Subject: Battery backup unit for small offices

Hello,

We equip small offices and shops with computers and network gear. Many of them have poor mains: it sags, rises and drops out. We need an uninterruptible power supply that stands on a desk or the floor, plugs into the wall and feeds the equipment from sockets at its back. We expect to take 50,000 a year.

It should feed 1200 W, or 2000 VA. While the mains lies anywhere between 180 and 260 V, the sockets should stay within 10% of 230 V without using the batteries. When the mains fails, it should carry 300 W for ten minutes, and full load for ten seconds.

We need four CEE 7/3 sockets (4.8 mm pins at 19 mm centres, recess 39 mm across and 17.5 mm deep). They must take four plugs with 37 mm bodies at once. Something pushed into one pin hole must not reach live metal, and earth must connect before the pins do. A computer reads the unit over a USB type B socket. One network line passes through two RJ45 sockets and is protected from surges. Switch and display belong at the front.

The unit may be 165 mm wide, 200 mm high and 350 mm deep, cord aside, and weigh 12 kg. It runs day and night beside people, in rooms up to 35 °C, so it should be quiet. It must meet IP20, and the pins of its own plug must be dead while it runs on battery. It ships with batteries fitted and must survive a 25 g shock. Our technicians change batteries on site with a screwdriver, and want a standard type.

You mould and assemble electrical goods, so two limits of your plant apply. Mould tools may have straight side slides, but no unscrewing or collapsing cores. One fitter must be able to close the case by hand.

Regards,
Purchasing

---

## What the load asks for

I rate the unit at 1320 W and 2200 VA, a tenth above the request.

- **Battery current:** 1320 W / (22 V × 0.85) = 71 A mean from a 24 V battery. The current comes in pulses, so I estimate 86 A rms.
- **Input current:** 1200 W at 180 V is 6.7 A, but 2000 VA at 180 V is 11.1 A.
- **Shock:** a 2.5 kg battery at 25 g pushes with 2.5 × 9.81 × 25 = 613 N, and a 4.4 kg transformer with 1080 N.

## Choices that set the layout

| Choice | Taken | Alternative | Why it loses |
|---|---|---|---|
| Voltage correction | Tapped 50 Hz transformer | Convert all power twice | At 90% efficiency, 1320/0.9 − 1320 = 147 W of heat at full load |
| | | Pass mains straight through | Cannot lift 180 V |
| Battery | Two 12 V 9 Ah in series | Three in series | 10.8 + 2.5 = 13.3 kg, over 12 |
| | | One 12 V unit | Twice the current, four times the loss in the same switches |
| Battery position | On end, side by side | Lying lengthwise | 298 + (151 − 94) = 355 mm deep, over 350 |
| Socket angle | 45° to the column | Earth contacts along the column | Their hoods span 45.4 mm, more than the 41 mm pitch |
| | | Earth contacts across it | 45.4 mm does not pass the 43.4 mm panel opening |
| Case | Two shells, split at mid-height | One sleeve, pulled lengthwise | Battery ribs and transformer bosses stand across the pull |

The batteries stand at the front and the transformer behind them. The main and port boards hang under the roof, and the fan and sockets fill the rear panel.

## One transformer for three jobs

It corrects the mains, raises battery voltage and charges. The core is EI 114 with a 52 mm stack. The mains winding has 514 turns, tapped at 390 and 449. Relays choose between ratios of 390/449 = 0.87, 1, 514/449 = 1.14 and 514/390 = 1.32. At 180 V the last gives 237 V; at 260 V the first gives 226 V.

With 230 V on 390 turns the core sees 230 / (4.44 × 50 × 390 × 0.0019 m²) = 1.4 T.

The battery winding has 26 turns of 3.35 × 2.12 mm strip. At 86 A that is 12 A/mm², which heats copper by about 0.7 K each second. This is acceptable only because full load lasts seconds.

Margin tapes of 4 and 2 mm and a 0.2 mm barrier put 6.2 mm of surface between mains and battery copper. The windings build up to 16.0 mm and leave 1.1 mm to the core.

## Switches and air

Twelve MOSFETs form a bridge, three to an arm. At 8 mΩ each, two conducting arms lose 2 × 86² × 0.0027 = 40 W cold. Each arm has its own heat sink, 2 mm from the next along the row, so the live tabs need no insulating pads.

Air enters through slots in the bezel and four fields of twelve side slots. The side slots alone open about 3750 mm². The fan's free ring is π(29² − 16²) = 1840 mm², so the inlets do not throttle it. A thermistor in the winding starts the fan only when it is needed.

## Sockets that stay shut

Two sockets share one block, which can be tested before it enters the panel. When a plug's face reaches the crests of the earth fingers, its pin tips are still more than 2 mm short of the live jaws.

Behind the pin holes lies a shutter on a sprung axle. Two pins press on its ramps and turn it aside. A 4.8 mm pin needs asin((3.2 + 2.4)/9.5) = 36°, and the stop allows 39°. One pin alone tips the shutter, and its nose drops behind a catch, which stops it within 3° of turn.

Four stepped clips hold each block in the panel.

## Holding 9.4 kg in a plastic case

The transformer's bobbin hangs 22.5 mm below the core, so the core stands on bosses 30 mm above the desk. Ribs tie the bosses to each other and to the side walls.

The two batteries stand between ribs at their feet. Above them the main board covers the rear of the bay, so a 4.3 mm wall reaches down through a notch in the board's edge to hold each battery's rear corner. The battery's centre lies 54.5 mm above the lower ribs and the wall's edge 119 mm, so the wall takes 613 × 54.5 / 119 = 280 N. Above the battery it is boxed to the roof and side wall.

## Materials and processes

| Pieces | Material | Process | What it asks of the shape |
|---|---|---|---|
| Shells | ABS V0 | Injection moulding | Draft from the seam, slides for side slots |
| Rear panel, bezel, button | ABS V0 | Injection moulding | Openings along the pull; the bezel has small slides |
| Window | PC | Injection moulding | Flat back |
| Outlet body and cover | PC V0 | Injection moulding | No undercuts |
| Shutter | PA6 V0 | Injection moulding | Flat parting face |
| Shutter axle, bobbin | PBT-GF30 V0 | Injection moulding | Cored hub; bobbin bore drafted from both ends |
| Earth and contact strips | Phosphor bronze, nickel plated | Stamped and formed | One thickness, inside bends of 2 to 3 thicknesses |
| Shutter spring | 301 stainless | Coiled | Straight legs |
| Heat sinks | 6063-T6 | Extruded, sawn, drilled, tapped | One section |
| Battery pads | Foam | Die cut | Plain outline |
| Three boards | FR4 | Etched, soldered | Wide power copper, a barrier beside mains |

At 50,000 a year, moulds and strip tools are justified.

**Bought:** batteries, core stacks, wire and tape, 60 mm fan, 10 A breaker, cord with plug, sockets for USB and network, LCD, switch, MOSFETs, earth bar, thermal fuse, thermistor, rivets and screws. Relays, buzzer, the parts of the charge cut-off and the boards' other small parts are bought too, but not drawn.

## Order of assembly

1. Fit earth bar, fan, breaker and cord to the panel, and slide it into the lower shell.
2. Build the outlet blocks, snap them in and wire them while the shell is empty.
3. Wind the bobbin, join the core stacks round it, weld and varnish. Screw it down and add the batteries.
4. Drop the bezel, with its display, onto the lower shell.
5. Screw the boards into the upper shell, lay it beside the unit and connect the leads.
6. Close the case and drive four screws from below.

## Check against the brief

- **Size:** met. The case is 148 × 178 × 298 mm, or 313 mm deep over the cord's strain relief, against 165 × 200 × 350 mm.
- **Mass:** met, 10.8 kg against 12 kg.
- **1200 W on mains:** met on input current, 6.7 A at 180 V before losses and charging, against the breaker's 10 A; heating is to be tested.
- **2000 VA on mains:** missed below 2000/10 = 200 V, where the input passes the breaker's 10 A. Above that, heating while the transformer boosts is to be tested. Before release, the rated 2200/180 = 12.2 A needs a 15 A breaker, 1.5 mm² copper in the cord and the mains leads inside, and a larger transformer, since 2200/237 = 9.3 A would load the 1.12 mm mains wire with 9.4 A/mm² for hours. Its fit, the unit's mass against 12 kg and the heating down to 180 V must then be tested.
- **230 V within 10%:** met by the ratios from 180 to 260 V. They give 207 to 253 V from inputs of 157–192, 181–221, 207–253 and 238–291 V, which overlap; sag under load is to be tested.
- **300 W for ten minutes:** to be tested. It draws about 15 A, or 2.5 Ah of the rated 9.
- **Full load for ten seconds:** to be tested. I estimate 15 s, so there is little in hand.
- **Four 37 mm plugs:** met. The closest sockets are 41 mm apart.
- **Earth first:** met by the geometry above.
- **One pin hole probed:** to be tested.
- **USB, network, front controls:** provided; surge protection is to be tested.
- **Dead plug pins:** a two-pole relay opens on battery; to be tested.
- **IP20:** met. The widest gap in the fan grille is 6.5 mm, against a 12 mm finger.
- **Quiet, 35 °C:** to be tested.
- **25 g shock:** to be tested. The battery stops' roots and the transformer's bosses are the places to watch, and their stress must be worked out first.
- **Battery change:** provided for, with four screws and a standard battery; whether a technician can lay the heavy leads back in their loops is to be tested. There is no door, the unit must be tipped, and the driver must reach about 90 mm up the screw wells.
- **Tools:** met, with straight slides only.
- **Closing by one fitter:** to be tested. The transformer's two heavy leads must be laid in loops over the coil as the case closes.
- **50,000 a year:** the processes suit it.

Other points stay open. The battery output is a stepped wave, and an idle load with its own filter capacitor can make it ring; the peak must be calculated, and a damper on the main board sized to it, before release. The core stands on ABS bosses, which soften near 90 °C, while the thermal fuse opens only at 130 °C. The core's temperature and the bosses' creep must be settled before release, or heat-resistant spacers put between them. The thick battery stops may leave slight sink marks. Charge and heat limits depend on controller software still to be written. If it fails, the batteries could be overcharged until they gas or burst, so the main board carries a cut-off that works without the controller. A comparator with its own reference blocks the drivers of all twelve MOSFETs, and latches, when the pair passes 28.8 V or either battery's thermistor passes 60 °C. These two thermistors hang 4 mm below the board, 2 mm above the batteries. With the bridge blocked, the battery winding peaks at no more than 260/390 × 26 × √2 = 24.5 V, less than a full pair holds at rest, so charging stops. A trip also ends running on battery. Both limits are to be tested, and normal running in a 35 °C room must not reach them.

The model still has the 10 A breaker and the cord, mains leads and transformer that must be replaced for 2000 VA.

design.py (build123d, millimetres) builds the pieces and their assembly, and ends with product, the parts list, where each made piece names the folder of its shop programs. Its other words: bodies: what moves as one, the first standing still; joins: how the copies of a body hold; joints: a tree, each at 0 in the pose drawn; stops: copies that meet at the end of a range; followers: pushed along until they touch; springs: their two ends; cables: drawn only; order: each copy with the way it comes from, and how far; show: about six seconds of the product at work; set: formed after fitting; in_place: wound, tied or threaded where it sits; yearly: how many are made in a year; spec: the ratings, loads, sizes and flows of such a product. Part 1 of 2:

FILE: design.py
"""Line-interactive UPS, 2200 VA / 1320 W. The rear face is at y = 0, the bezel at y = DEPTH."""
from functools import cache
from math import copysign, radians, sin, tan

from build123d import *


# Case
WIDTH, HEIGHT = 148, 178
DEPTH, SHELL_L = 298, 278
SEAM_Z, LEAN, CROWN_R, CORNER_R, EDGE_R = 91, 3, 800, 4, 3.5
WALL, RIB, PLAY, DRAFT = 2.5, 1.2, 0.15, 0.6
SLOPE = tan(radians(DRAFT))
FOOT_D, FOOT_H, FOOT_X, PIP_X = 16, 3, 48, 36
FOOT_Y = (28, 245)
FLOOR_Z = FOOT_H + WALL
OPENING_W, OPENING_Z = 129, (8, 168.6)
GROOVE_Y = 6.6
LIP_H, LIPS = 2.5, ((12, 128), (150, 266))
POSTS, POST_Z, POST_BORE, WELL_Z = [(x, y) for x in (-57, 57) for y in (51, 268)], 134, 10, 96
PEG_X, PEG_Y, PEG_D, LUG_Z, LUG_W = 28, 271, 4, (10, 167), 14
HOOK_X, HOOK_Y, HOOK_Z, HOOK_H = 67, 275.5, 84, 8
VENT_W, VENT_PITCH, VENT_COUNT, VENT_L, VENT_Y, VENT_Z = 2.2, 6, 12, 36, 122, (52, 130)
PILOT = {2.2: 1.75, 2.9: 2.3, 4.2: 3.4}  # holes for thread-forming screws

# Rear panel
PANEL_Y = 1.2
PANEL_BACK = PANEL_Y + WALL
FAN_AT, FAN_SIZE, FAN_PITCH, FAN_BORE, FAN_FIELD = (-30, 136), 60, 50, 58, 61.6
FAN_T, FAN_SCREW_L, PANEL_RIB_H, PANEL_RIB_Z = 20, 12, 12, (10, 104, 155)
FAN_SCREWS = [(FAN_AT[0] + s * FAN_PITCH / 2, FAN_AT[1] - s * FAN_PITCH / 2) for s in (-1, 1)]
GRILLE_D, HUB_D, RING_D, RING_W, SPOKE_W, WIDE_SPOKE_W, SPOKE_TURN = 61, 32, 48, 1.5, 2.7, 7.5, 50
USB_X, USB_W, USB_H = 15, 12, 11  # USB type B
JACK_X, JACK_PITCH, JACK_W, JACK_H = 44, 15.6, 31.2, 12  # RJ45, IEC 60603-7
USB_L, JACK_L = 16, 21
BREAKER_AT, BREAKER_D, BREAKER_FLATS, RESET_D = (32.2, 115.7), 16, 14.6, 7.7
RESET_TRAVEL, BREAKER_L, BLADE_Y = 3, 28, (-2, 12)
BLADE = (6.35, 0.8, 9)  # push-on tab, IEC 61210
CORD_AT, CORD_D, RELIEF_D, RELIEF_FLANGE = (59.7, 105), 7, 13.5, (15, 15.6)
RELIEF_NECK, RELIEF_L, SHEATH_L = 10, 14, 12
PLUG_AT = (-35, 330, 18)
BAR_AT, BAR_Y, BAR, BAR_EAR, BAR_WAYS, BAR_SCREWS = (56, 62), 12, (9, 30, 7), 2.5, (10.5, 3.5, -3.5, -10.5), (-19, 19)  # earth bar

# Outlets, CEE 7/3. Own frame: z = 0 on the panel's face, +z outward
BLOCK_X, BLOCK_Z, BLOCK_W, BLOCK_H, BLOCK_R, FLANGE_T = (-37, 19), 58, 45, 87, 4, 2
SOCKET_PITCH, SOCKET_TURN, RECESS_D, RECESS_H, KEY_FLATS, KEY_W, KEY_SINK = 41, 135, 39, 17.5, 34, 5.8, 1.5
PIN_R, PIN_HOLE, AXLE_HOLE = 9.5, 6, 4.5
SLOT_R, SLOT_W, FINGER_W, FINGER_TIP = (14.5, 21.2), 3.8, 2.8, (1.6, 3.5)
RIVET_R, RIVET_HEAD = (12, -10), 5
RIVET_D, RIVET_SINK = 2.5, 0.6
CUP_D, CUP_WALL, CUP_FLOOR, FINGER_HOLE_R = 43, 1.5, 2, 19
RECESS_Z = FLANGE_T - RECESS_H
UNDER_Z = RECESS_Z - CUP_FLOOR
COVER_Z, COVER_SCREW_X, TAB_END_Z = RECESS_Z - 24, 15.5, RECESS_Z - 34
COVER_SCREW_WELL = 6.2
CLIP_Y, CLIP_W, CLIP_OUT, BLOCK_PLAY = 33.5, 7, 1.7, 0.2
CLIP_STEPS = (0.5, 0.3, 0.1, -0.1)  # how far each step of a clip's tip lies behind the panel, from the outside in
STRIP_T, EARTH_T, STRIP_W, TAB_W, TIP_R, DETENT = 0.5, 0.8, 6, 4.8, 1.2, (1.4, 3.4)  # push-on tabs 4.8 x 0.5 and 4.8 x 0.8, IEC 61210
BEND, TAB_BEND = 2, 3  # inside radii in thicknesses; the tabs are bent along the strip's grain
FINGER = [(18.5, UNDER_Z - EARTH_T / 2), (18.5, -13.5), (15.3, -4.5), (18.3, -0.7)]  # middle line: root, knee, crest, tip
JAW, JAW_W = [(0, STRIP_T / 2), (3.3, STRIP_T / 2), (1.65, 11), (3.4, 13.2)], 6  # the same for a pin's jaw
HOLD_Y, HOLD_D, CONTACT_Y, CONTACT_TAB_Y, EARTH_TAB_Y = 8.2, 2, (-26, 30.8), 32.6, 38
SHUTTER_H, SHUTTER_W, SHUTTER_TURN, SHUTTER_ROCK, BRIDGE_T, RIDGE_R = 5.8, 6.4, 39, 4, 2.2, 0.7
SHUTTER_Z = UNDER_Z - EARTH_T - 6.3
NOSE_R = PIN_R + SHUTTER_W / 2 - 0.1
HUB_R, HUB_Z, COLLAR_Z, SQUARE, AXLE_PIN = 2.9, 2.45, (5, 6.1), 3.6, 2.7  # the shutter's axle
STOP_X, STOP_D, GUARD_X, GUARD_L, CATCH_R, CATCH_GAP = 10.6, 3, 12, 13, (15.5, 17.3), 0.45
WIRE_D, COIL_R, COIL_PITCH, COIL_TURNS, SPRING_LEGS = 0.5, 3.4, 0.6, 3, (7.5, 9)
SPRING_PRELOAD, SPRING_PEG, SPRING_POST_Y = 35, (6, 2), -7.3
SOCKET_Y = (-SOCKET_PITCH / 2, SOCKET_PITCH / 2)
PIN_XY = PIN_R * sin(radians(SOCKET_TURN))

# Batteries (12 V 9 Ah, 151 x 65 x 94, F2 tabs) stand on end; transformer on an EI 114 core
BATTERY_W, BATTERY_L, BATTERY_H, BATTERY_Y, BATTERY_Z = 65, 94, 151, 165, 7
BATTERY_X, BATTERY_TAB, BAY_Z, BAY_PLAY, BAY_LEAD, BAY_RIBS = (-32.6, 32.6), (21, 138), (28, 147), 0.7, (2, 5), (-42, -14, 14, 42)
BAY_TOP = BATTERY_Z + BATTERY_H + 1.3
PAD, PAD_Y, PAD_SQUEEZE, REAR_STOP = (44, 40, 10), 232.5, 3.3, (60, 160, 171)
STOP_RIB, STOP_WEB, STOP_ROOT_R = 3, 1.5, 1
LIMB, STACK, CORE_Y, CORE_Z = 19, 52, 109.5, 30  # the stack is gauged by height: about 100 coated sheets of 0.5, at 96%
CORE_HOLES = [(x * LIMB, y * LIMB) for x in (-2.5, 2.5) for y in (-2, 2)]
BOBBIN_L, BOBBIN_WALL, CHEEK_T, CHEEK, LEAD_SLOT = 56.4, 1.5, 2, (75, 97), 24
THICK_BUILD, MAINS_BUILD, BATTERY_BUILD, SPLICE_T = 3.7, 11.1, 4.7, 4  # 3 layers of 42 thick turns, 8 of 49 thin ones, 2 of 13 of strip, with 0.05 tape between
MAINS_MARGIN, BARRIER_T, BATTERY_MARGIN = 4, 0.2, 2  # 6.2 of creepage round the barrier's edge
BARRIER_BUILD = MAINS_BUILD + BARRIER_T
FUSE, FUSE_X, THERMISTOR, THERMISTOR_X = (8.3, 7.5, 3.4), 6, (4, 12, 2.5), -8

# Boards hang under the roof, parts downward
BOARD_T, BOARD_HOLE, PORT_HOLE = 1.6, 3.2, 2.4
MAIN_W, MAIN_Y, MAIN_Z = 132, (38, 206), 164
MAIN_SCREWS = [(-45, 42.5), (-5, 42.5), (62, 60), (-61, 137), (61, 178), (-61, 201), (24, 201)]
MAIN_RESTS = [(32.5, 43), (48, 104), (48, 133), (12, 119.5), (46, 152)]
PORT_X, PORT_Y, PORT_Z, PORT_SCREWS = (-23, 61), (9, 37), OPENING_Z[1], [(3.2, 15), (31, 32.5)]
SINK_L, SINK_H, SINK_W, SINK_SPINE, SINK_FOOT = 34, 34.7, 16, 5, 4.5
FIN_T, FIN_PITCH, FIN_COUNT, SINK_SCREW = 1.4, 5, 6, (10, 11)
SINKS = [(x, y, turn) for x, turn in ((-44, 180), (-18, 0)) for y in (78, 114)]
FET_Y, FET_HOLE_Z, FET_TAB, FET_LEGS, LEG_Y, LEG_HOLE = (-11, 0, 11), 16.5, 1.3, 3.15, (-2.54, 0, 2.54), 1.1  # TO-220
TERMINALS = {"L_IN": (39, 43), "N_IN": (26, 43), "PE": (-2, 52), "T265": (42, 110.5), "T230": (42, 119.5), "T300": (42, 128.5), "T0": (52.5, 119.5),
             "N_OUT": (58, 137), "L_OUT": (40, 157.5), "PHASE_A": (-43, 53), "PHASE_B": (-17, 53), "BAT-": (-30, 53), "BAT+": (-59.5, 151),
             "FAN": (-18, 42), "PORT": (-22, 160), "NTC": (-9, 157), "DISPLAY": (0, 202)}
PORT_PLUG, PORT_EARTH = (-15, 32), (58, 33.5)
TAB_H, PLUG_H, LEAD_HOLE, EARTH_HOLE = 10, 6, 4.4, 1.6
JACK_PEG, USB_PEG = (JACK_W / 2 - 2.5, 12.7, 3.25), (6, 11.5, 2.3)  # half their pitch, y, hole

# Front
WINDOW, WINDOW_Z, BUTTON_D, BUTTON_Z, BUTTON_TRAVEL = (56, 28), 138, 14, 104, 0.9
DISPLAY, DISPLAY_Z, DISPLAY_Y, DISPLAY_SCREWS, DISPLAY_PLUG_Z, BUZZER_AT = (80, 72), 127, 285, (70, 58), 159, (-20, 108)
LCD, SWITCH_H = (58, 32, 8), 4.6  # the switch is pressed 0.4 at rest, and keeps the button against the bezel

CUT = Mode.SUBTRACT
BASE = (Align.CENTER, Align.CENTER, Align.MIN)


def block(x0, x1, y0, y1, z0, z1, mode=Mode.ADD):
    with Locations(((x0 + x1) / 2, (y0 + y1) / 2, (z0 + z1) / 2)):
        Box(abs(x1 - x0), abs(y1 - y0), abs(z1 - z0), mode=mode)


def toward(x, y, root, tip, plane):
    return plane * Location((x, y, root), (0 if tip > root else 180, 0, 0))


def pin(x, y, d, z0, z1, mode=Mode.ADD, plane=Plane.XY):
    with Locations(toward(x, y, z0, z1, plane)):
        Cylinder(d / 2, abs(z1 - z0), align=BASE, mode=mode)


def boss(x, y, d, root, tip, mode=Mode.ADD, plane=Plane.XY):
    """A drafted round, d across at its tip."""
    with Locations(toward(x, y, root, tip, plane)):
        Cone(d / 2 + abs(tip - root) * SLOPE, d / 2, abs(tip - root), align=BASE, mode=mode)


def point(x, y, d, base, tip, mode=Mode.ADD):
    """A lead-in: a cone that narrows from d across at its base, 35 degrees a side."""
    with Locations(toward(x, y, base, tip, Plane.XY)):
        Cone(d / 2, d / 2 - 0.7 * abs(tip - base), abs(tip - base), align=BASE, mode=mode)


def rib(x, y, w, l, root, tip, mode=Mode.ADD, plane=Plane.XY):
    """A drafted block, w by l at its tip."""
    grow = 2 * abs(tip - root) * SLOPE
    with BuildSketch(Plane(toward(x, y, root, tip, plane))) as foot:
        Rectangle(w + grow, l + grow)
    extrude(foot.sketch, abs(tip - root), taper=DRAFT, mode=mode)


def rear(y):
    """The plane at y, seen from the rear: its axes are x and z, its normal points to the rear."""
    return Plane.XZ.offset(-y)


def upright(y, heading):
    """The upright plane through (0, y) whose x points along heading."""
    return Plane(Location((0, y, 0), (0, 0, heading)) * Plane.XZ.location)


@cache
def section(inset=0):
    """The case seen from the rear: leaning sides, flat floor, crowned roof."""
    side = [(WIDTH / 2 - inset - abs(z - SEAM_Z) * tan(radians(LEAN)), z) for z in (FOOT_H + inset, SEAM_Z, HEIGHT + 1)]
    with BuildSketch() as face:
        Polygon(*side, *[(-x, z) for x, z in side[::-1]], align=None)
        with Locations((0, HEIGHT - CROWN_R)):
            Circle(CROWN_R - inset, mode=Mode.INTERSECT)
        fillet([v for v in face.vertices() if abs(v.Y - SEAM_Z) > 1], CORNER_R - inset)
    return face.sketch


def slab(y0, y1, flare=False):
    """All between y0 and y1 at the seam, drafted toward floor and roof. With flare the front face leans outward."""
    lean = HEIGHT * SLOPE
    far = y1 + lean if flare else y1 - lean
    with BuildPart() as part:
        with BuildSketch(Plane.YZ):
            Polygon((y0, SEAM_Z), (y0 + lean, SEAM_Z - HEIGHT), (far, SEAM_Z - HEIGHT), (y1, SEAM_Z), (far, SEAM_Z + HEIGHT), (y0 + lean, SEAM_Z + HEIGHT), align=None)
        extrude(amount=WIDTH, both=True)
    return part.part


def hull(inset, y0, y1, flare=False):
    with BuildPart() as part:
        extrude(rear(y0) * section(inset), y1 - y0 + 2, dir=(0, 1, 0))
        add(slab(y0, y1, flare), mode=Mode.INTERSECT)
    return part.part


def opening(inset, y0, y1):
    """The rear opening that the panel fills."""
    side = [(OPENING_W / 2 - inset - abs(z - SEAM_Z) * SLOPE, z) for z in (OPENING_Z[0] + inset, SEAM_Z, OPENING_Z[1] - inset)]
    with BuildPart() as part:
        with BuildSketch(rear(y1)):
            Polygon(*side, *[(-x, z) for x, z in side[::-1]], align=None)
        extrude(amount=y1 - y0)
    return part.part


@cache
def room():
    """The inside of both shells, with the panel's groove; it runs out at both ends."""
    with BuildPart() as part:
        add(hull(WALL, WALL, GROOVE_Y))
        add(hull(WALL, GROOVE_Y + RIB, SHELL_L + 60))
        add(opening(0, -60, 12))
    return part.part


def skin(keep):
    with BuildPart() as part:
        add(hull(0, 0, SHELL_L, flare=True))
        split(bisect_by=Plane.XY.offset(SEAM_Z), keep=keep)
        fillet([e for e in part.edges() if e.bounding_box().max.Y < WALL and abs(e.center().Z - SEAM_Z) > 1], EDGE_R)
        add(room(), mode=CUT)
    return part.part


def bay(seat, mouth):
    """The room of both batteries in the ribs of one shell, with a lead-in at its mouth."""
    (flare, lead), depth = BAY_LEAD, abs(mouth - seat)
    w, l = 2 * BATTERY_X[1] + BATTERY_W + 2 * BAY_PLAY, BATTERY_L + 2 * BAY_PLAY
    with BuildPart() as part:
        for z, grow in ((0, 0), (depth - lead, (depth - lead) * SLOPE), (depth + 0.5, flare)):
            with BuildSketch(Plane(toward(0, BATTERY_Y + BATTERY_L / 2, seat, mouth, Plane.XY)).offset(z)):
                Rectangle(w + 2 * grow, l + 2 * grow)
        loft(ruled=True)
    return part.part


def side_vents(z):  # air inlets; the floor stays closed under the transformer
    with BuildPart() as part:
        with BuildSketch(Plane.YZ):
            with Locations((VENT_Y, z)), GridLocations(VENT_PITCH, 0, VENT_COUNT, 1):
                SlotOverall(VENT_L, VENT_W, rotation=90)
        extrude(amount=WIDTH, both=True)
    return part.part


def make_lower_shell():
    with BuildPart() as part:
        for y in (-4.5, 20, 47, 68, BATTERY_L + 5):  # battery bay
            rib(0, BATTERY_Y + y, WIDTH, RIB, FOOT_H, BAY_Z[0])
        for x in BAY_RIBS:
            rib(x, BATTERY_Y + BATTERY_L / 2 + 2, RIB, BATTERY_L + 26, FOOT_H, BAY_Z[0])
        add(bay(BATTERY_Z, BAY_Z[0]), mode=CUT)
        for x, y in CORE_HOLES:  # transformer seats
            boss(x, CORE_Y + y, 8.4, FOOT_H, CORE_Z)
            rib(x * 1.25, CORE_Y + y, abs(x) / 2, 1.5, FOOT_H, CORE_Z - 2)
        for s in (-1, 1):
            rib(0, CORE_Y + s * 2 * LIMB, 5 * LIMB, 1.5, FOOT_H, FLOOR_Z + 10)
            rib(s * 2.5 * LIMB, CORE_Y, 1.5, 4 * LIMB, FOOT_H, CORE_Z - 2)
            rib(s * (HOOK_X + 4), HOOK_Y, 10, RIB, FOOT_H, HOOK_Z)  # the bezel hooks over it
        for x, y in POSTS:  # screw wells
            boss(x, y, POST_BORE + 4, FOOT_H, WELL_Z + WALL)
            boss(x, y, 8.6, WELL_Z + WALL, POST_Z)
            rib(x * 1.2, y, abs(x) * 0.4, RIB, FOOT_H, BAY_Z[0])
        for x in (-PEG_X, PEG_X):  # bezel pegs
            rib(x, PEG_Y, LUG_W, 1.5, FOOT_H, LUG_Z[0])
            boss(x, PEG_Y, PEG_D, FOOT_H, LUG_Z[0] + WALL)
            point(x, PEG_Y, PEG_D, LUG_Z[0] + WALL, LUG_Z[0] + WALL + 1.5)
        add(hull(WALL / 2, 0, SHELL_L), mode=Mode.INTERSECT)
        add(skin(Keep.BOTTOM))
        for s in (-1, 1):
            for y0, y1 in LIPS:
                block(s * (WIDTH / 2 - WALL), s * (WIDTH / 2 - WALL + RIB), y0, y1, SEAM_Z, SEAM_Z + LIP_H)
            for y in FOOT_Y:
                boss(s * FOOT_X, y, FOOT_D, FOOT_H, 0)
                boss(s * FOOT_X, y, FOOT_D - 2 * WALL, FLOOR_Z, WALL, CUT)
        pin(PIP_X, SHELL_L / 2, 1.8, FOOT_H, FOOT_H - 1)
        for x, y in POSTS:
            boss(x, y, POST_BORE, 0, WELL_Z, CUT)
            boss(x, y, 4.6, WELL_Z, POST_Z, CUT)
        for x, y in CORE_HOLES:
            boss(x, CORE_Y + y, PILOT[4.2] - 0.3, CORE_Z, FLOOR_Z, CUT)
        add(side_vents(VENT_Z[0]), mode=CUT)
    return part.part


def roof_z(x):
    return HEIGHT - x * x / (2 * CROWN_R)


def make_upper_shell():
    seats = [(*at, MAIN_Z + BOARD_T, 2.9) for at in MAIN_SCREWS] + [(*at, PORT_Z + BOARD_T, 2.2) for at in PORT_SCREWS]
    (stop_x, stop_y0, stop_y1), front_y = REAR_STOP, BATTERY_Y + BATTERY_L - 3.5
    stop_t, pocket = BATTERY_Y - BAY_PLAY - stop_y0, bay(BAY_TOP, BAY_Z[1])
    pocket = fillet(pocket.faces().sort_by(Axis.Z)[-1].edges().sort_by(Axis.Y)[0], STOP_ROOT_R)
    with BuildPart() as part:
        for s in (-1, 1):  # ribs that fence the batteries' tops, and take their weight when the case is upset
            for y in (MAIN_Y[1] + 3.5, front_y):
                rib(s * 42, y, 68, RIB, HEIGHT, BAY_Z[1])
            rib(s * (stop_x + STOP_RIB / 2), (stop_y0 + stop_y1) / 2, STOP_RIB, stop_y1 - stop_y0, HEIGHT, BAY_Z[1])
            for y, t in ((stop_y0 + stop_t / 2, stop_t), (stop_y1 - STOP_WEB / 2, STOP_WEB)):
                rib(s * (stop_x + WIDTH / 2) / 2, y, WIDTH / 2 - stop_x, t, HEIGHT, BAY_Z[1])
        for x in BAY_RIBS:
            rib(x, front_y + 5, RIB, 10, HEIGHT, BAY_Z[1])
        add(pocket, mode=CUT)
        for x, y in POSTS:
            boss(x, y, 8, HEIGHT, POST_Z)
            rib(x * 1.2, y, abs(x) * 0.4, RIB, HEIGHT, MAIN_Z + 4)
        for x, y, z, d in seats:
            boss(x, y, d + 3.1, HEIGHT, z)
        for x, y in MAIN_RESTS:
            boss(x, y, 2.5, HEIGHT, MAIN_Z + BOARD_T)
        for x in BATTERY_X:  # ribs that carry the battery pads
            for dx in (-14, 0, 14):
                rib(x + dx, PAD_Y, 1.5, PAD[1] - 4, HEIGHT, BATTERY_Z + BATTERY_H + PAD[2] - PAD_SQUEEZE)
        for x in (-PEG_X, PEG_X):  # bezel pegs
            rib(x, PEG_Y, LUG_W, 1.5, HEIGHT, LUG_Z[1] + WALL + PLAY)
            boss(x, PEG_Y, PEG_D, HEIGHT, LUG_Z[1])
            point(x, PEG_Y, PEG_D, LUG_Z[1], LUG_Z[1] - 2)
        add(hull(WALL / 2, 0, SHELL_L), mode=Mode.INTERSECT)
        add(skin(Keep.TOP))
        for s in (-1, 1):
            for y0, y1 in LIPS:
                block(s * (WIDTH / 2 - 2 * WALL), s * (WIDTH / 2 - WALL + RIB + PLAY), y0 - 0.5, y1 + 0.5, SEAM_Z, SEAM_Z + LIP_H + 0.3, CUT)
        for x, y in POSTS:
            boss(x, y, PILOT[4.2] - 0.6, POST_Z, roof_z(x) - WALL - 3, CUT)
            point(x, y, 5, POST_Z, POST_Z + 1.5, CUT)
        for x, y, z, d in seats:
            boss(x, y, PILOT[d] - 0.1, z, roof_z(x) - 1.7, CUT)
        add(side_vents(VENT_Z[1]), mode=CUT)
    return part.part

def grille():
    """The openings between hub, ring and four tangent spokes; the wide spoke covers the fan's lead."""
    with BuildSketch() as holes:
        Circle(GRILLE_D / 2)
        Rectangle(FAN_BORE, FAN_BORE, mode=Mode.INTERSECT)
        Circle(RING_D / 2, mode=CUT)
        Circle(RING_D / 2 - RING_W)
        Circle(HUB_D / 2, mode=CUT)
        for k, w in enumerate((SPOKE_W, SPOKE_W, WIDE_SPOKE_W, SPOKE_W)):
            with Locations(Rot(Z=SPOKE_TURN + 90 * k) * Pos(HUB_D / 2 - w / 2, GRILLE_D / 4)):
                Rectangle(w, GRILLE_D / 2, mode=CUT)
        with Locations((6, -16)):
            Rectangle(5, 8, mode=CUT)
        offset(amount=-0.4)
        offset(amount=0.4)
    return holes.sketch

def make_rear_panel():
    (cord_x, cord_z), top, tongue = CORD_AT, OPENING_Z[1], WIDTH / 2 - WALL - 1
    with BuildPart() as part:
        add(hull(WALL + PLAY, WALL + PLAY, GROOVE_Y - PLAY))  # tongue
        block(-tongue, tongue, 0, GROOVE_Y, 0, HEIGHT, Mode.INTERSECT)  # room for the gate's stub
        add(opening(PLAY + 2, 0, GROOVE_Y), mode=CUT)
        add(opening(PLAY, PANEL_Y, PANEL_BACK))
        block(-WIDTH / 2, FAN_AT[0] + FAN_FIELD / 2, 0, PANEL_Y + 0.3, FAN_AT[1] - FAN_FIELD / 2, top, CUT)
        with BuildSketch(rear(PANEL_BACK)):
            with Locations(FAN_AT):
                add(grille())
            with Locations(*[(x, BLOCK_Z) for x in BLOCK_X]):
                RectangleRounded(CUP_D + 2 * BLOCK_PLAY, CUP_D + SOCKET_PITCH + 2 * BLOCK_PLAY, BLOCK_R)
            with Locations(BREAKER_AT):
                add(double_d(BREAKER_D, BREAKER_FLATS))
        extrude(amount=WALL, mode=CUT)
        with Locations(*[rear(PANEL_Y + 0.3) * Pos(at) for at in FAN_SCREWS]):
            CounterSinkHole(2.6, 3.8, WALL, 90)
        for x, w, h in ((USB_X, USB_W, USB_H), (JACK_X, JACK_W, JACK_H)):
            block(x - w / 2 - 0.2, x + w / 2 + 0.2, 0, GROOVE_Y, top - h - 0.2, HEIGHT, CUT)
        block(cord_x - RELIEF_NECK / 2, WIDTH / 2, 0, GROOVE_Y, cord_z - RELIEF_NECK / 2, cord_z + RELIEF_NECK / 2, CUT)
        block(cord_x, WIDTH / 2, PANEL_BACK, GROOVE_Y, cord_z - RELIEF_FLANGE[1] / 2, cord_z + RELIEF_FLANGE[1] / 2, CUT)
        block(OPENING_W / 2 - 1, WIDTH / 2, 0, GROOVE_Y, cord_z - RELIEF_FLANGE[1] / 2, cord_z + RELIEF_FLANGE[1] / 2, CUT)
        left, middle, right, (low, cross, high) = 4.5 - OPENING_W / 2, sum(BLOCK_X) / 2, BLOCK_X[1] + BLOCK_W / 2 + 6, PANEL_RIB_Z
        for x0, x1, z0, z1 in ((middle, middle, low, cross), (right, right, low, high), (left, right, cross, cross)):  # stiffen it against the plugs
            rib((x0 + x1) / 2, (z0 + z1) / 2, max(x1 - x0, 1.5), max(z1 - z0, 1.5), -PANEL_BACK, -PANEL_BACK - PANEL_RIB_H, plane=Plane.XZ)
        for z in BAR_SCREWS:  # seats of the earth bar
            boss(BAR_AT[0], BAR_AT[1] + z, 6, -PANEL_BACK, -BAR_Y, plane=Plane.XZ)
            boss(BAR_AT[0], BAR_AT[1] + z, PILOT[2.9] - 0.1, -BAR_Y, -PANEL_BACK, CUT, Plane.XZ)
    return part.part


def double_d(d, flats):
    with BuildSketch() as face:
        Circle(d / 2)
        Rectangle(flats, d + 1, mode=Mode.INTERSECT)
    return face.sketch


def bezel_body(inset):
    with BuildPart() as part:
        y0, y1 = SHELL_L - 2, DEPTH - inset
        loft([(rear(y0) * section(inset)).face(), (rear(y1) * section(inset + 0.4)).face()], ruled=True)
        fillet(part.faces().sort_by(Axis.Y)[-1].edges(), EDGE_R - 0.2 - inset)
    return part.part


def make_bezel():
    inside, front = -(DEPTH - WALL), Plane.XZ
    with BuildPart() as part:
        add(bezel_body(0))
        add(bezel_body(WALL), mode=CUT)
        add(slab(0, SHELL_L + PLAY, flare=True), mode=CUT)
        for s in (-1, 1):
            for z, wall_z in zip(LUG_Z, (FLOOR_Z - 1, roof_z(PEG_X) - WALL + 1)):  # lugs, each webbed to the wall beside it
                rib(s * PEG_X, z + WALL / 2, LUG_W, WALL - 0.2, inside, 5 - PEG_Y, plane=front)
                rib(s * PEG_X, (z + WALL / 2 + wall_z) / 2, RIB, abs(z + WALL / 2 - wall_z), inside, -SHELL_L - 2, plane=front)
                pin(s * PEG_X, PEG_Y, PEG_D + 0.4, z - 1, z + WALL + 1, CUT)
            rib(s * HOOK_X, HOOK_Z, 2, HOOK_H, inside, 4 - HOOK_Y, plane=front)  # keeps the bezel upright while the upper shell is off
            rib(s * (HOOK_X + 3), HOOK_Z, 6, RIB, inside, -SHELL_L - 2, plane=front)
            block(s * (HOOK_X - 2), s * (HOOK_X + 2), HOOK_Y - RIB / 2 - 0.2, HOOK_Y + RIB / 2 + 0.2, HOOK_Z - HOOK_H, HOOK_Z + PLAY, CUT)
            for z in (DISPLAY_Z - DISPLAY_SCREWS[1] / 2, DISPLAY_Z + DISPLAY_SCREWS[1] / 2):
                boss(s * DISPLAY_SCREWS[0] / 2, z, 6, inside, -DISPLAY_Y, plane=front)
                boss(s * DISPLAY_SCREWS[0] / 2, z, PILOT[2.9] - 0.1, -DISPLAY_Y, inside, CUT, front)
        with BuildSketch(rear(DEPTH)):
            with Locations((0, WINDOW_Z)):
                RectangleRounded(*WINDOW, 3)
            with Locations((0, BUTTON_Z)):
                Circle(BUTTON_D / 2 + 0.2)
            with Locations((0, 42)), GridLocations(0, VENT_PITCH, 1, 6):
                SlotOverall(2 * VENT_L, VENT_W)
            with Locations((-BUZZER_AT[0], BUZZER_AT[1])), GridLocations(4, 0, 3, 1):
                SlotOverall(10, 1.5, rotation=90)
        extrude(amount=WALL, mode=CUT)
    return part.part


def make_window():
    with BuildPart() as part:
        with BuildSketch():
            RectangleRounded(WINDOW[0] + 6, WINDOW[1] + 6, 4)
        extrude(amount=-1.2)
        with BuildSketch():
            RectangleRounded(WINDOW[0] - 0.4, WINDOW[1] - 0.4, 2.8)
        extrude(amount=1.8)
    return part.part


def make_button():  # flush with the bezel, so that nothing leans on it
    top = WALL
    with BuildPart() as part:
        boss(0, 0, BUTTON_D - 0.1, 0, top)
        fillet(part.edges().sort_by(Axis.Z)[-1], 0.8)
        pin(0, 0, BUTTON_D + 3, 0, -1.2)
        boss(0, 0, BUTTON_D - 3, -1.2, top - 1.5, CUT)
        boss(0, 0, 2.6, top - 1.5, DISPLAY_Y + SWITCH_H - DEPTH + WALL)
    return part.part


def socket_frames(z=0):
    """Each socket's own frame: x along its pins, y along its earth fingers."""
    return [Plane(Location((0, y, z), (0, 0, SOCKET_TURN))) for y in SOCKET_Y]


def contact_places(z):
    return [Rot(Z=turn) * Pos(-PIN_XY, PIN_XY, z) for turn in (0, 180)]


def hold_points():
    return [tuple((place * Pos(0, y + HOLD_Y)).position)[:2] for place in contact_places(0) for y in SOCKET_Y]


def recesses():
    """What is open from the front: both keyed recesses, and the slots for the earth fingers, whose roots fill the holes in the floor."""
    with BuildPart() as part:
        for frame in socket_frames():
            with BuildSketch(Plane(toward(0, 0, FLANGE_T - KEY_SINK, RECESS_Z, frame))):
                Circle(RECESS_D / 2)
                Rectangle(KEY_FLATS, RECESS_D + 1, mode=Mode.INTERSECT)
                Rectangle(RECESS_D + 1, KEY_W)
                Circle(RECESS_D / 2, mode=Mode.INTERSECT)
            extrude(amount=RECESS_H - KEY_SINK, taper=DRAFT)
            pin(0, 0, RECESS_D, FLANGE_T, FLANGE_T - KEY_SINK, plane=frame)
            for s in (-1, 1):
                rib(0, s * sum(SLOT_R) / 2, SLOT_W - 0.4, SLOT_R[1] - SLOT_R[0] - 0.4, FLANGE_T, RECESS_Z, plane=frame)
                rib(0, s * (SLOT_R[0] + FINGER_HOLE_R + 0.3) / 2, SLOT_W - 0.5, FINGER_HOLE_R - SLOT_R[0] - 0.3, RECESS_Z, UNDER_Z, plane=frame)
    return part.part


def make_outlet_body():
    with BuildPart() as part:
        with BuildSketch():
            RectangleRounded(BLOCK_W, BLOCK_H, BLOCK_R)
        extrude(amount=FLANGE_T)
        fillet(part.edges().group_by(Axis.Z)[-1], 1.3)
        for frame in socket_frames():
            boss(0, 0, CUP_D + 2 * UNDER_Z * SLOPE, 0, UNDER_Z, plane=frame)
            boss(COIL_R + (WIRE_D + STOP_D) / 2, SPRING_POST_Y, STOP_D, UNDER_Z, SHUTTER_Z + HUB_Z, plane=frame)  # takes the spring's fixed leg
            for turn in (0, 180):  # a hood behind the finger's slot, a wall beside the shut shutter, a stop for the open one
                side = frame.rotated((0, 0, turn))
                rib(0, SLOT_R[1] - 0.5, SLOT_W + 2 * CUP_WALL - 0.4, 4, 0, UNDER_Z, plane=side)
                rib(GUARD_X, -(SHUTTER_W + CUP_WALL) / 2, GUARD_L, CUP_WALL, UNDER_Z, SHUTTER_Z - 1, plane=side)
                boss(STOP_X, (SHUTTER_W + STOP_D) / 2, STOP_D, UNDER_Z, SHUTTER_Z, plane=side.rotated((0, 0, SHUTTER_TURN)))
        for x, y in hold_points():  # posts that hold the contact strips down
            boss(x, y, 3.6, UNDER_Z, COVER_Z + STRIP_T)
            pin(x, y, HOLD_D - 0.2, COVER_Z + STRIP_T, COVER_Z - 1.2)
            point(x, y, HOLD_D - 0.2, COVER_Z - 1.2, COVER_Z - 1.9)
        for x in (-COVER_SCREW_X, COVER_SCREW_X):
            boss(x, 0, 6, 0, UNDER_Z)
            boss(x, 0, PILOT[2.9] - 0.05, UNDER_Z, 0, CUT)
        add(recesses(), mode=CUT)
        for frame in socket_frames():
            for x, d in ((-PIN_R, PIN_HOLE), (0, AXLE_HOLE), (PIN_R, PIN_HOLE)):
                pin(x, 0, d, RECESS_Z, UNDER_Z, CUT, frame)
            for y in RIVET_R:
                pin(0, y, RIVET_D + 0.1, RECESS_Z, UNDER_Z, CUT, frame)
                pin(0, y, RIVET_HEAD + 0.2, RECESS_Z, RECESS_Z - RIVET_SINK, CUT, frame)
    return part.part


COVER_RIM = UNDER_Z - 0.1


def cover_body(inset, z):
    with BuildPart() as part:
        with BuildSketch(Plane((0, 0, COVER_RIM), z_dir=(0, 0, -1), x_dir=(1, 0, 0))):
            RectangleRounded(CUP_D - 2 * inset, CUP_D + SOCKET_PITCH - 2 * inset, BLOCK_R - inset)
        extrude(amount=COVER_RIM - z, taper=DRAFT)
        fillet(part.edges().group_by(Axis.Z)[0], 2.2 - inset)
    return part.part


def clips(root, steps=CLIP_STEPS):
    """Four arms that flare from the cover's rim and spring out behind the panel, until a step of their tips presses on its edge; root is their thickness."""
    x = CUP_D / 2
    tip = [(x + CLIP_OUT - (k + end) * root / len(steps), -WALL - gap) for k, gap in enumerate(steps) for end in (0, 1)]
    with BuildPart() as part:
        for y in (-CLIP_Y, CLIP_Y):
            with BuildSketch(Plane.XZ.offset(y)):
                Polygon((x - root, COVER_RIM), (x, COVER_RIM), *tip, align=None)
            extrude(amount=CLIP_W / 2, both=True)
        mirror(about=Plane.YZ)
    return part.part


def catch(a0, a1, top, frame):
    """A curved wall on the cover's floor, under the shutter's nose, from angle a0 to a1."""
    with BuildSketch(Plane(toward(0, 0, top, COVER_Z, frame))) as face:
        with BuildLine():
            arc = CenterArc((0, 0), CATCH_R[0], -a1, a1 - a0)
            Polyline(arc @ 0, arc @ 0 * CATCH_R[1] / CATCH_R[0])
            CenterArc((0, 0), CATCH_R[1], -a1, a1 - a0)
            Polyline(arc @ 1, arc @ 1 * CATCH_R[1] / CATCH_R[0])
        make_face()
    extrude(face.sketch, top - COVER_Z, taper=-DRAFT)


EARTH_TAB = (-RIVET_R[1] * sin(radians(SOCKET_TURN)), EARTH_TAB_Y)
OUTLET_TABS = {"L": (-PIN_XY, PIN_XY + CONTACT_TAB_Y), "N": (PIN_XY, -PIN_XY - CONTACT_TAB_Y), "PE": EARTH_TAB}


def make_outlet_cover():  # closes the block, which then snaps into the panel
    back, bearing, dip = COVER_Z - CUP_FLOOR, SHUTTER_Z - RIDGE_R, CATCH_R[1] * tan(radians(SHUTTER_ROCK))
    seat = COVER_SCREW_WELL + 2 * CUP_WALL
    with BuildPart() as part:
        add(cover_body(0, back))
        add(cover_body(CUP_WALL, COVER_Z), mode=CUT)
        add(clips(CUP_WALL))
        for frame in socket_frames():
            boss(0, 0, 6.4, COVER_Z, bearing, plane=frame)  # the shutter rocks on this post, and its axle turns in it
            boss(0, 0, AXLE_PIN + 0.1, bearing, COVER_Z, CUT, frame)
            point(0, frame.origin.Y, 4.2, bearing, bearing - 1, CUT)
            for turn in (0, 180):  # a nose that dips on to the low step is stopped by the high one
                catch(turn - 1, turn + 14, SHUTTER_Z - dip - 0.05, frame)
                catch(turn + 13.5, turn + 13.5 + SHUTTER_TURN, SHUTTER_Z - CATCH_GAP, frame)
        boss(EARTH_TAB[0], EARTH_TAB_Y - 4.6, 3.5, COVER_Z, UNDER_Z - EARTH_T - 0.1)  # backs the earth tab when its lead is pulled off
        for x in (-COVER_SCREW_X, COVER_SCREW_X):  # the heads are sunk through the floor, clear of the lower shell's screw well
            boss(x, 0, 6, COVER_Z, UNDER_Z)
            rib(x, 0, seat, seat, COVER_Z, COVER_Z + CUP_FLOOR)
            boss(x, 0, 3.2, UNDER_Z, back, CUT)
            boss(x, 0, COVER_SCREW_WELL, back, COVER_Z, CUT)
        for x, y in hold_points():
            pin(x, y, HOLD_D + 0.2, back, COVER_Z, CUT)
            point(x, y, HOLD_D + 1.2, COVER_Z, COVER_Z - 0.8, CUT)
        for x, y in OUTLET_TABS.values():
            block(x - TAB_W / 2 - 0.4, x + TAB_W / 2 + 0.4, y - copysign(1.8, y), y + copysign(0.6, y), back, COVER_Z, CUT)
    return part.part


def strip(points, plane, width, t, bend=BEND, taper=None):
    """A strip, t thick, along a middle line in the plane. Its tip is rounded, or tapers to taper (width, length)."""
    with BuildLine(plane) as line:
        FilletPolyline(*points, radius=(bend + 0.5) * t)
    path = line.wire()
    with BuildPart() as part:
        with BuildSketch(Plane(path @ 0, x_dir=plane.z_dir, z_dir=path % 0)):
            Rectangle(width, t)
        sweep(path=path)
        if taper:
            with BuildSketch(Plane(path @ 1, x_dir=plane.z_dir, z_dir=plane.z_dir.cross(path % 1))):
                Polygon((taper[0] / 2, 0), (width / 2, -taper[1]), (width / 2, 0), align=None)
                mirror(about=Plane.YZ)
            extrude(amount=t, both=True, mode=CUT)
        else:
            fillet(part.faces().sort_by_distance(path @ 1).filter_by(lambda f: f.area < width)[0].edges().sort_by(SortBy.LENGTH)[:2], TIP_R)
    return part.part


def push_on_tab(line, x, t):
    """A tab that is bent down at the end of a strip, with the hole that its receptacle's detent drops into."""
    y, z = line[-1]
    with BuildPart() as part:
        add(strip(line, Plane.YZ.offset(x), TAB_W, t, TAB_BEND))
        pin(x, z + DETENT[1], DETENT[0], -y - t, -y + t, CUT, Plane.XZ)
    return part.part


def rivet_points():
    return [tuple(frame.from_local_coords((0, y, 0)))[:2] for frame in socket_frames() for y in RIVET_R]


def earth_plate():
    """The part of the earth strip that stays flat: a bar under each socket, their link, and the tab's stem."""
    rivets = rivet_points()
    with BuildSketch() as plate:
        with Locations(*socket_frames()):
            SlotCenterToCenter(2 * RIVET_R[0], STRIP_W, rotation=90)
        for a, b, w in ((rivets[1], rivets[2], 4), (rivets[3], (EARTH_TAB[0], EARTH_TAB_Y - 6), TAB_W)):
            SlotArc(Edge.make_line(a, b), w)
        with Locations(*[(0, y) for y in SOCKET_Y]):
            Circle(4.1)  # 3 clear of a plug's pins
            Circle(AXLE_HOLE / 2 + 0.05, mode=CUT)
        with Locations(*rivets):
            Circle(RIVET_D / 2 + 0.1, mode=CUT)
    return plate.sketch


def earth_fingers():
    """Heading and middle line of a socket's two fingers."""
    return [(SOCKET_TURN + turn, [(RIVET_R[0] + 2, FINGER[0][1]), *FINGER]) for turn in (90, -90)]


def earth_tab():
    return [(EARTH_TAB_Y - 6, FINGER[0][1]), (EARTH_TAB_Y, FINGER[0][1]), (EARTH_TAB_Y, TAB_END_Z)]


def make_earth_strip():  # its fingers stand free until a plug, 32 across, spreads each by 0.85, with 6.5 to 8 N
    with BuildPart() as part:
        extrude(Pos(Z=UNDER_Z) * earth_plate(), EARTH_T, dir=(0, 0, -1))
        for y in SOCKET_Y:
            for heading, line in earth_fingers():
                add(strip(line, upright(y, heading), FINGER_W, EARTH_T, taper=FINGER_TIP))
        add(push_on_tab(earth_tab(), EARTH_TAB[0], EARTH_T))
    return part.part


def contact_tab():
    return [(CONTACT_TAB_Y - 2.5, STRIP_T / 2), (CONTACT_TAB_Y, STRIP_T / 2), (CONTACT_TAB_Y, TAB_END_Z - COVER_Z)]


def contact_plate():
    """The part of a contact strip that stays flat, relieved beside the jaws."""
    with BuildSketch() as plate:
        with Locations((0, sum(CONTACT_Y) / 2)):
            RectangleRounded(STRIP_W, CONTACT_Y[1] - CONTACT_Y[0], 0.5)
        with GridLocations(STRIP_W, SOCKET_PITCH, 2, 2):
            RectangleRounded(3, JAW_W + 2, 0.3, mode=CUT)
        with Locations(*[(0, y + HOLD_Y) for y in SOCKET_Y]):
            Circle(HOLD_D / 2, mode=CUT)
    return plate.sketch


def make_contact_strip():  # its jaws stand free, 2.9 apart, until a plug's pins spread them
    with BuildPart() as part:
        extrude(contact_plate(), STRIP_T)
        for y in SOCKET_Y:
            for heading in (0, 180):
                add(strip(JAW, upright(y, heading), JAW_W, STRIP_T))
        add(push_on_tab(contact_tab(), 0, STRIP_T))
    return part.part


def make_shutter():
    """Two pins keep it level, and turn it aside by its ramps. One pin rocks it on its ridge, and that arm's nose drops behind the cover's catch."""
    w = SHUTTER_W / 2
    with BuildPart() as part:
        for turn in (0, 180):
            with BuildSketch(Plane(Rot(Z=turn) * Plane.YZ.offset(PIN_R).location)):
                Polygon((-w, 0), (w, 0), (w, SHUTTER_H), (w - 0.6, SHUTTER_H), (-0.6, SHUTTER_H - 2.2), (-w, 0.5), align=None)
            extrude(amount=w, both=True)
        rib(0, 0, 2 * (PIN_R + w) - 0.2, SHUTTER_W - 0.13, 0, SHUTTER_H, Mode.INTERSECT)
        rib(0, 0, 2 * (PIN_R - w) + 0.2, SHUTTER_W + 1, SHUTTER_H, 0, CUT)
        with BuildSketch():  # bridge, and noses that start beyond the ramps, out of the pins' track
            Rectangle(2 * PIN_R - SHUTTER_W + 0.4, SHUTTER_W - 0.4)
            Circle(4.2)
            with PolarLocations(NOSE_R, 2):
                Rectangle(CATCH_R[1] - NOSE_R, SHUTTER_W - 0.2, align=(Align.MIN, Align.CENTER))
        extrude(amount=BRIDGE_T)
        pin(0, 0, 2 * RIDGE_R, -3.8, 3.8, plane=Plane.XZ)
        block(-SQUARE / 2 - 0.25, SQUARE / 2 + 0.25, -SQUARE / 2 - 0.08, SQUARE / 2 + 0.08, -RIDGE_R, BRIDGE_T, CUT)
    return part.part


PEG_AT = (COIL_R + (WIRE_D + SPRING_PEG[1]) / 2, SPRING_PEG[0])


def make_shutter_axle():
    """Its square turns the shutter and lets it rock; its collar keeps the spring on the hub."""
    with BuildPart() as part:
        with BuildSketch(Plane.XY.offset(COLLAR_Z[0])):
            Circle(COIL_R + 0.6)
            SlotArc(Edge.make_line((0, 0), PEG_AT), SPRING_PEG[1] + 0.6)
        extrude(amount=COLLAR_Z[1] - COLLAR_Z[0])
        pin(*PEG_AT, SPRING_PEG[1], COLLAR_Z[0], HUB_Z - 0.4)
        pin(0, 0, 2 * HUB_R, COLLAR_Z[0], HUB_Z)
        block(-SQUARE / 2, SQUARE / 2, -SQUARE / 2, SQUARE / 2, HUB_Z, 0)
        pin(0, 0, AXLE_PIN, 0, -4)
        point(0, 0, AXLE_PIN, -4, -5.2)
        pin(0, 0, AXLE_HOLE - 0.3, COLLAR_Z[1], RECESS_Z - 0.3 - SHUTTER_Z)
        pin(0, 0, 2.4, HUB_Z + 1, RECESS_Z - SHUTTER_Z, CUT)
    return part.part


# The spring's upper leg lies against a post, its lower leg against the axle's peg; both point away from the plug's pins.
COIL_Z, COIL_H = HUB_Z + WIRE_D / 2 + 0.1, COIL_PITCH * COIL_TURNS

SPRING_TIPS = [Vector(COIL_R, -SPRING_LEGS[1], COIL_Z + COIL_H), Vector(COIL_R, SPRING_LEGS[0], COIL_Z)]


def make_shutter_spring():  # its close coils are a plain ring
    with BuildPart() as part:
        pin(0, 0, 2 * COIL_R + WIRE_D + 0.02, COIL_Z - WIRE_D / 2 - 0.01, COIL_Z + COIL_H + WIRE_D / 2 + 0.01)
        pin(0, 0, 2 * COIL_R - WIRE_D - 0.02, 0, SHUTTER_H, CUT)
        for tip in SPRING_TIPS:
            pin(tip.X, tip.Z, WIRE_D, 0, -tip.Y, plane=Plane.XZ)
    return part.part


def make_rivet():
    grip = CUP_FLOOR - RIVET_SINK + EARTH_T
    with BuildPart() as part:
        pin(0, 0, RIVET_HEAD, 0, RIVET_SINK)
        pin(0, 0, RIVET_D, 0, -grip)
        pin(0, 0, 4, -grip, -grip - 0.6)
    return part.part

def core_stack(y0, y1, windows):  # its interlocked sheets are one solid
    with BuildPart() as part:
        block(-3 * LIMB, 3 * LIMB, y0, y1, -STACK / 2, STACK / 2)
        for x in windows:
            block(x - LIMB / 2, x + LIMB / 2, -1.5 * LIMB, y1, -STACK / 2, STACK / 2, CUT)
        with Locations(*[(x, y, STACK / 2) for x, y in CORE_HOLES if y0 < y < y1]):
            Hole(2.5)
    return part.part


def make_e_stack():
    return core_stack(-2.5 * LIMB, 1.5 * LIMB, (-1.5 * LIMB, 1.5 * LIMB))


def make_i_stack():
    return core_stack(1.5 * LIMB, 2.5 * LIMB, ())


BORE = (2 * LIMB + 0.3, STACK + 0.3)
TUBE = (BORE[0] + 2 * BOBBIN_WALL + 0.3, BORE[1] + 2 * BOBBIN_WALL + 0.3)


WINDING_L = BOBBIN_L - 2 * CHEEK_T
SPLICE_Z = TUBE[1] / 2 + MAINS_BUILD


def make_bobbin():
    with BuildPart() as part:
        rib(0, 0, TUBE[0] - 0.3, BOBBIN_L - 2, 0, TUBE[1] / 2)
        for s in (-1, 1):
            rib(0, s * (BOBBIN_L - CHEEK_T) / 2, CHEEK[0] - CHEEK[1] * SLOPE, CHEEK_T - CHEEK[1] * SLOPE, 0, CHEEK[1] / 2)
        rib(0, 0, LEAD_SLOT, BOBBIN_L + 2, CHEEK[1] / 2, TUBE[1] / 2, CUT)  # each layer's ends leave by these slots
        mirror(about=Plane.XY)
        for s in (-1, 1):
            rib(0, 0, *BORE, s * BOBBIN_L / 2, 0, CUT, Plane.XZ)
    return part.part


def coil_outline(build):
    """The outline of what is wound to that depth; it is higher on top, where the leads are spliced and taped down."""
    return Pos(0, SPLICE_T / 2) * RectangleRounded(TUBE[0] + 0.25 + 2 * build, TUBE[1] + 2 * build + SPLICE_T, build, mode=Mode.PRIVATE)


def layers(inner, outer, margin=0, mode=Mode.ADD):
    """What is wound between two depths, and ends that margin short of each cheek."""
    with BuildSketch(rear(WINDING_L / 2 - margin)) as face:
        add(coil_outline(outer))
        add(coil_outline(inner) if inner else Rectangle(TUBE[0] + 0.25, TUBE[1], mode=Mode.PRIVATE), mode=CUT)
    extrude(face.sketch, WINDING_L - 2 * margin, mode=mode)


def make_mains_winding():  # the thick wire lies next to the core, over the whole width, the thin wire between margins
    # Turns and tape are one solid
    with BuildPart() as part:
        layers(0, THICK_BUILD)
        layers(THICK_BUILD, MAINS_BUILD, MAINS_MARGIN)
        for x, (w, l, _), way in ((FUSE_X, FUSE, 1), (THERMISTOR_X, THERMISTOR, -1)):
            block(x - w / 2 - 0.2, x + w / 2 + 0.2, -way * (l / 2 + 0.2), way * WINDING_L, SPLICE_Z, SPLICE_Z + SPLICE_T, CUT)
    return part.part


def make_battery_winding():  # wound over the mains winding, on the barrier and between margins
    # Turns and tape are one solid
    with BuildPart() as part:
        layers(BARRIER_BUILD, BARRIER_BUILD + BATTERY_BUILD, BATTERY_MARGIN)
    return part.part


def make_winding_tape():  # both windings' margins, and between them a barrier of three layers from cheek to cheek
    # The margins are built up with the layers of wire; all the tapes are one solid
    with BuildPart() as part:
        layers(THICK_BUILD, BARRIER_BUILD + BATTERY_BUILD)
        layers(THICK_BUILD, MAINS_BUILD, MAINS_MARGIN, CUT)
        add(make_battery_winding(), mode=CUT)
        for z0, z1 in ((0, SPLICE_Z + SPLICE_T), (SPLICE_Z + SPLICE_T + BARRIER_T, CHEEK[1])):  # the sleeved leads cross the margins here
            block(-LEAD_SLOT / 2, LEAD_SLOT / 2, -WINDING_L, WINDING_L, z0, z1, CUT)
    return part.part


def make_sensor(w, l, h, lead_d):  # a thermal fuse or thermistor, whose sleeved leads reach out through a cheek
    with BuildPart() as part:
        block(-w / 2, w / 2, -l / 2, l / 2, 0, h)
        for s in (-1, 1):
            pin(s * w / 4, h / 2, lead_d, -l / 2, -BOBBIN_L / 2, plane=Plane.XZ)
    return part.part


def sink_section():
    with BuildSketch() as face:
        Rectangle(SINK_SPINE, SINK_H, align=Align.MIN)
        Rectangle(SINK_W, SINK_FOOT, align=Align.MIN)
        with Locations(*[(0, SINK_H - FIN_T - k * FIN_PITCH) for k in range(FIN_COUNT)]):
            Rectangle(SINK_W, FIN_T, align=Align.MIN)
        fillet(face.vertices(), 0.5)
    return face.sketch


def make_heat_sink():
    with BuildPart() as part:
        extrude(Plane.XZ * sink_section(), SINK_L / 2, both=True)
        for y in FET_Y:  # tapped M3
            pin(y, FET_HOLE_Z, 3, 0, SINK_SPINE, CUT, Plane.YZ)
        for s in (-1, 1):
            pin(SINK_SCREW[0], s * SINK_SCREW[1], 3, 0, SINK_FOOT, CUT)
    return part.part


def make_pad():
    with BuildPart() as part:
        with BuildSketch():
            RectangleRounded(*PAD[:2], 2)
        extrude(amount=PAD[2])
    return part.part


def hanging(z):
    """The place of a board that hangs with its parts' side at z."""
    return Location((0, 0, z + BOARD_T), (180, 0, 0))


def sink_places():
    return [Location((x, y, MAIN_Z), (180, 0, turn)) for x, y, turn in SINKS]


def fet_places():
    return [sink * Pos(0, y) for sink in sink_places() for y in FET_Y]


def sink_screw_places():
    return [sink * Location((SINK_SCREW[0], s * SINK_SCREW[1], -BOARD_T), (180, 0, 0)) for sink in sink_places() for s in (-1, 1)]


def make_main_board():
    with BuildPart() as part:
        with BuildSketch() as face:
            with Locations((0, -sum(MAIN_Y) / 2)):
                Rectangle(MAIN_W, MAIN_Y[1] - MAIN_Y[0])
            for s in (-1, 1):  # notches for the rear posts and the batteries' stops
                for x, y0, y1 in ((POSTS[-1][0] - 6, 0, POSTS[0][1] + 5), (REAR_STOP[0] - 2, REAR_STOP[1] - 1.5, REAR_STOP[2] + 1.5)):
                    with Locations((s * (x + 10), -(y0 + y1) / 2)):
                        Rectangle(20, y1 - y0, mode=CUT)
            fillet(face.vertices(), 2)
            with Locations(*[(x, -y) for x, y in MAIN_SCREWS + [tuple(p.position)[:2] for p in sink_screw_places()]]):
                Circle(BOARD_HOLE / 2, mode=CUT)
            with Locations(*[(x, -y) for x, y in (TERMINALS["BAT+"], TERMINALS["BAT-"])]):
                Circle(LEAD_HOLE / 2, mode=CUT)
            with Locations(*[(leg.X, -leg.Y) for leg in [(fet * Pos(-FET_LEGS, y)).position for fet in fet_places() for y in LEG_Y]]):
                Circle(LEG_HOLE / 2, mode=CUT)
        extrude(amount=BOARD_T)
    return part.part


def make_port_board():
    with BuildPart() as part:
        with BuildSketch():
            with Locations((sum(PORT_X) / 2, -sum(PORT_Y) / 2)):
                RectangleRounded(PORT_X[1] - PORT_X[0], PORT_Y[1] - PORT_Y[0], 1)
            with Locations(*[(x, -y) for x, y in PORT_SCREWS]):
                Circle(PORT_HOLE / 2, mode=CUT)
            for x, (half, y, d) in ((JACK_X, JACK_PEG), (USB_X, USB_PEG), (PORT_EARTH[0], (0, PORT_EARTH[1], EARTH_HOLE))):
                with Locations((x - half, -y), (x + half, -y)):
                    Circle(d / 2, mode=CUT)
        extrude(amount=BOARD_T)
    return part.part


def make_display_board():
    with BuildPart() as part:
        with BuildSketch():
            RectangleRounded(*DISPLAY, 2)
            with GridLocations(*DISPLAY_SCREWS, 2, 2):
                Circle(BOARD_HOLE / 2, mode=CUT)
        extrude(amount=BOARD_T)
    return part.part


# Bought parts


def make_mosfet():  # TO-220, its back on x = 0
    with BuildPart() as part:
        block(0, -FET_TAB, -5, 5, 3.6, FET_HOLE_Z + 2.8)
        block(0, -4.4, -5, 5, 3.6, 12.8)
        for y in LEG_Y:
            block(-FET_LEGS - 0.25, -FET_LEGS + 0.25, y - 0.7, y + 0.7, 0, 3.6)
            pin(-FET_LEGS, y, LEG_HOLE - 0.1, 0, -BOARD_T - 1)  # round legs
        pin(0, FET_HOLE_Z, 3.7, 0, -FET_TAB, CUT, Plane.YZ)
    return part.part


def make_battery():
    with BuildPart() as part:
        block(-BATTERY_W / 2, BATTERY_W / 2, 0, BATTERY_L, 0, BATTERY_H)
        fillet(part.edges().filter_by(Axis.Y), 2)
        for x in (-BATTERY_TAB[0], BATTERY_TAB[0]):
            block(x - BLADE[0] / 2, x + BLADE[0] / 2, 0, -3, BATTERY_TAB[1] - BLADE[1], BATTERY_TAB[1])
            block(x - BLADE[0] / 2, x + BLADE[0] / 2, -3, -3 - BLADE[1], BATTERY_TAB[1] - BLADE[2], BATTERY_TAB[1])
    return part.part
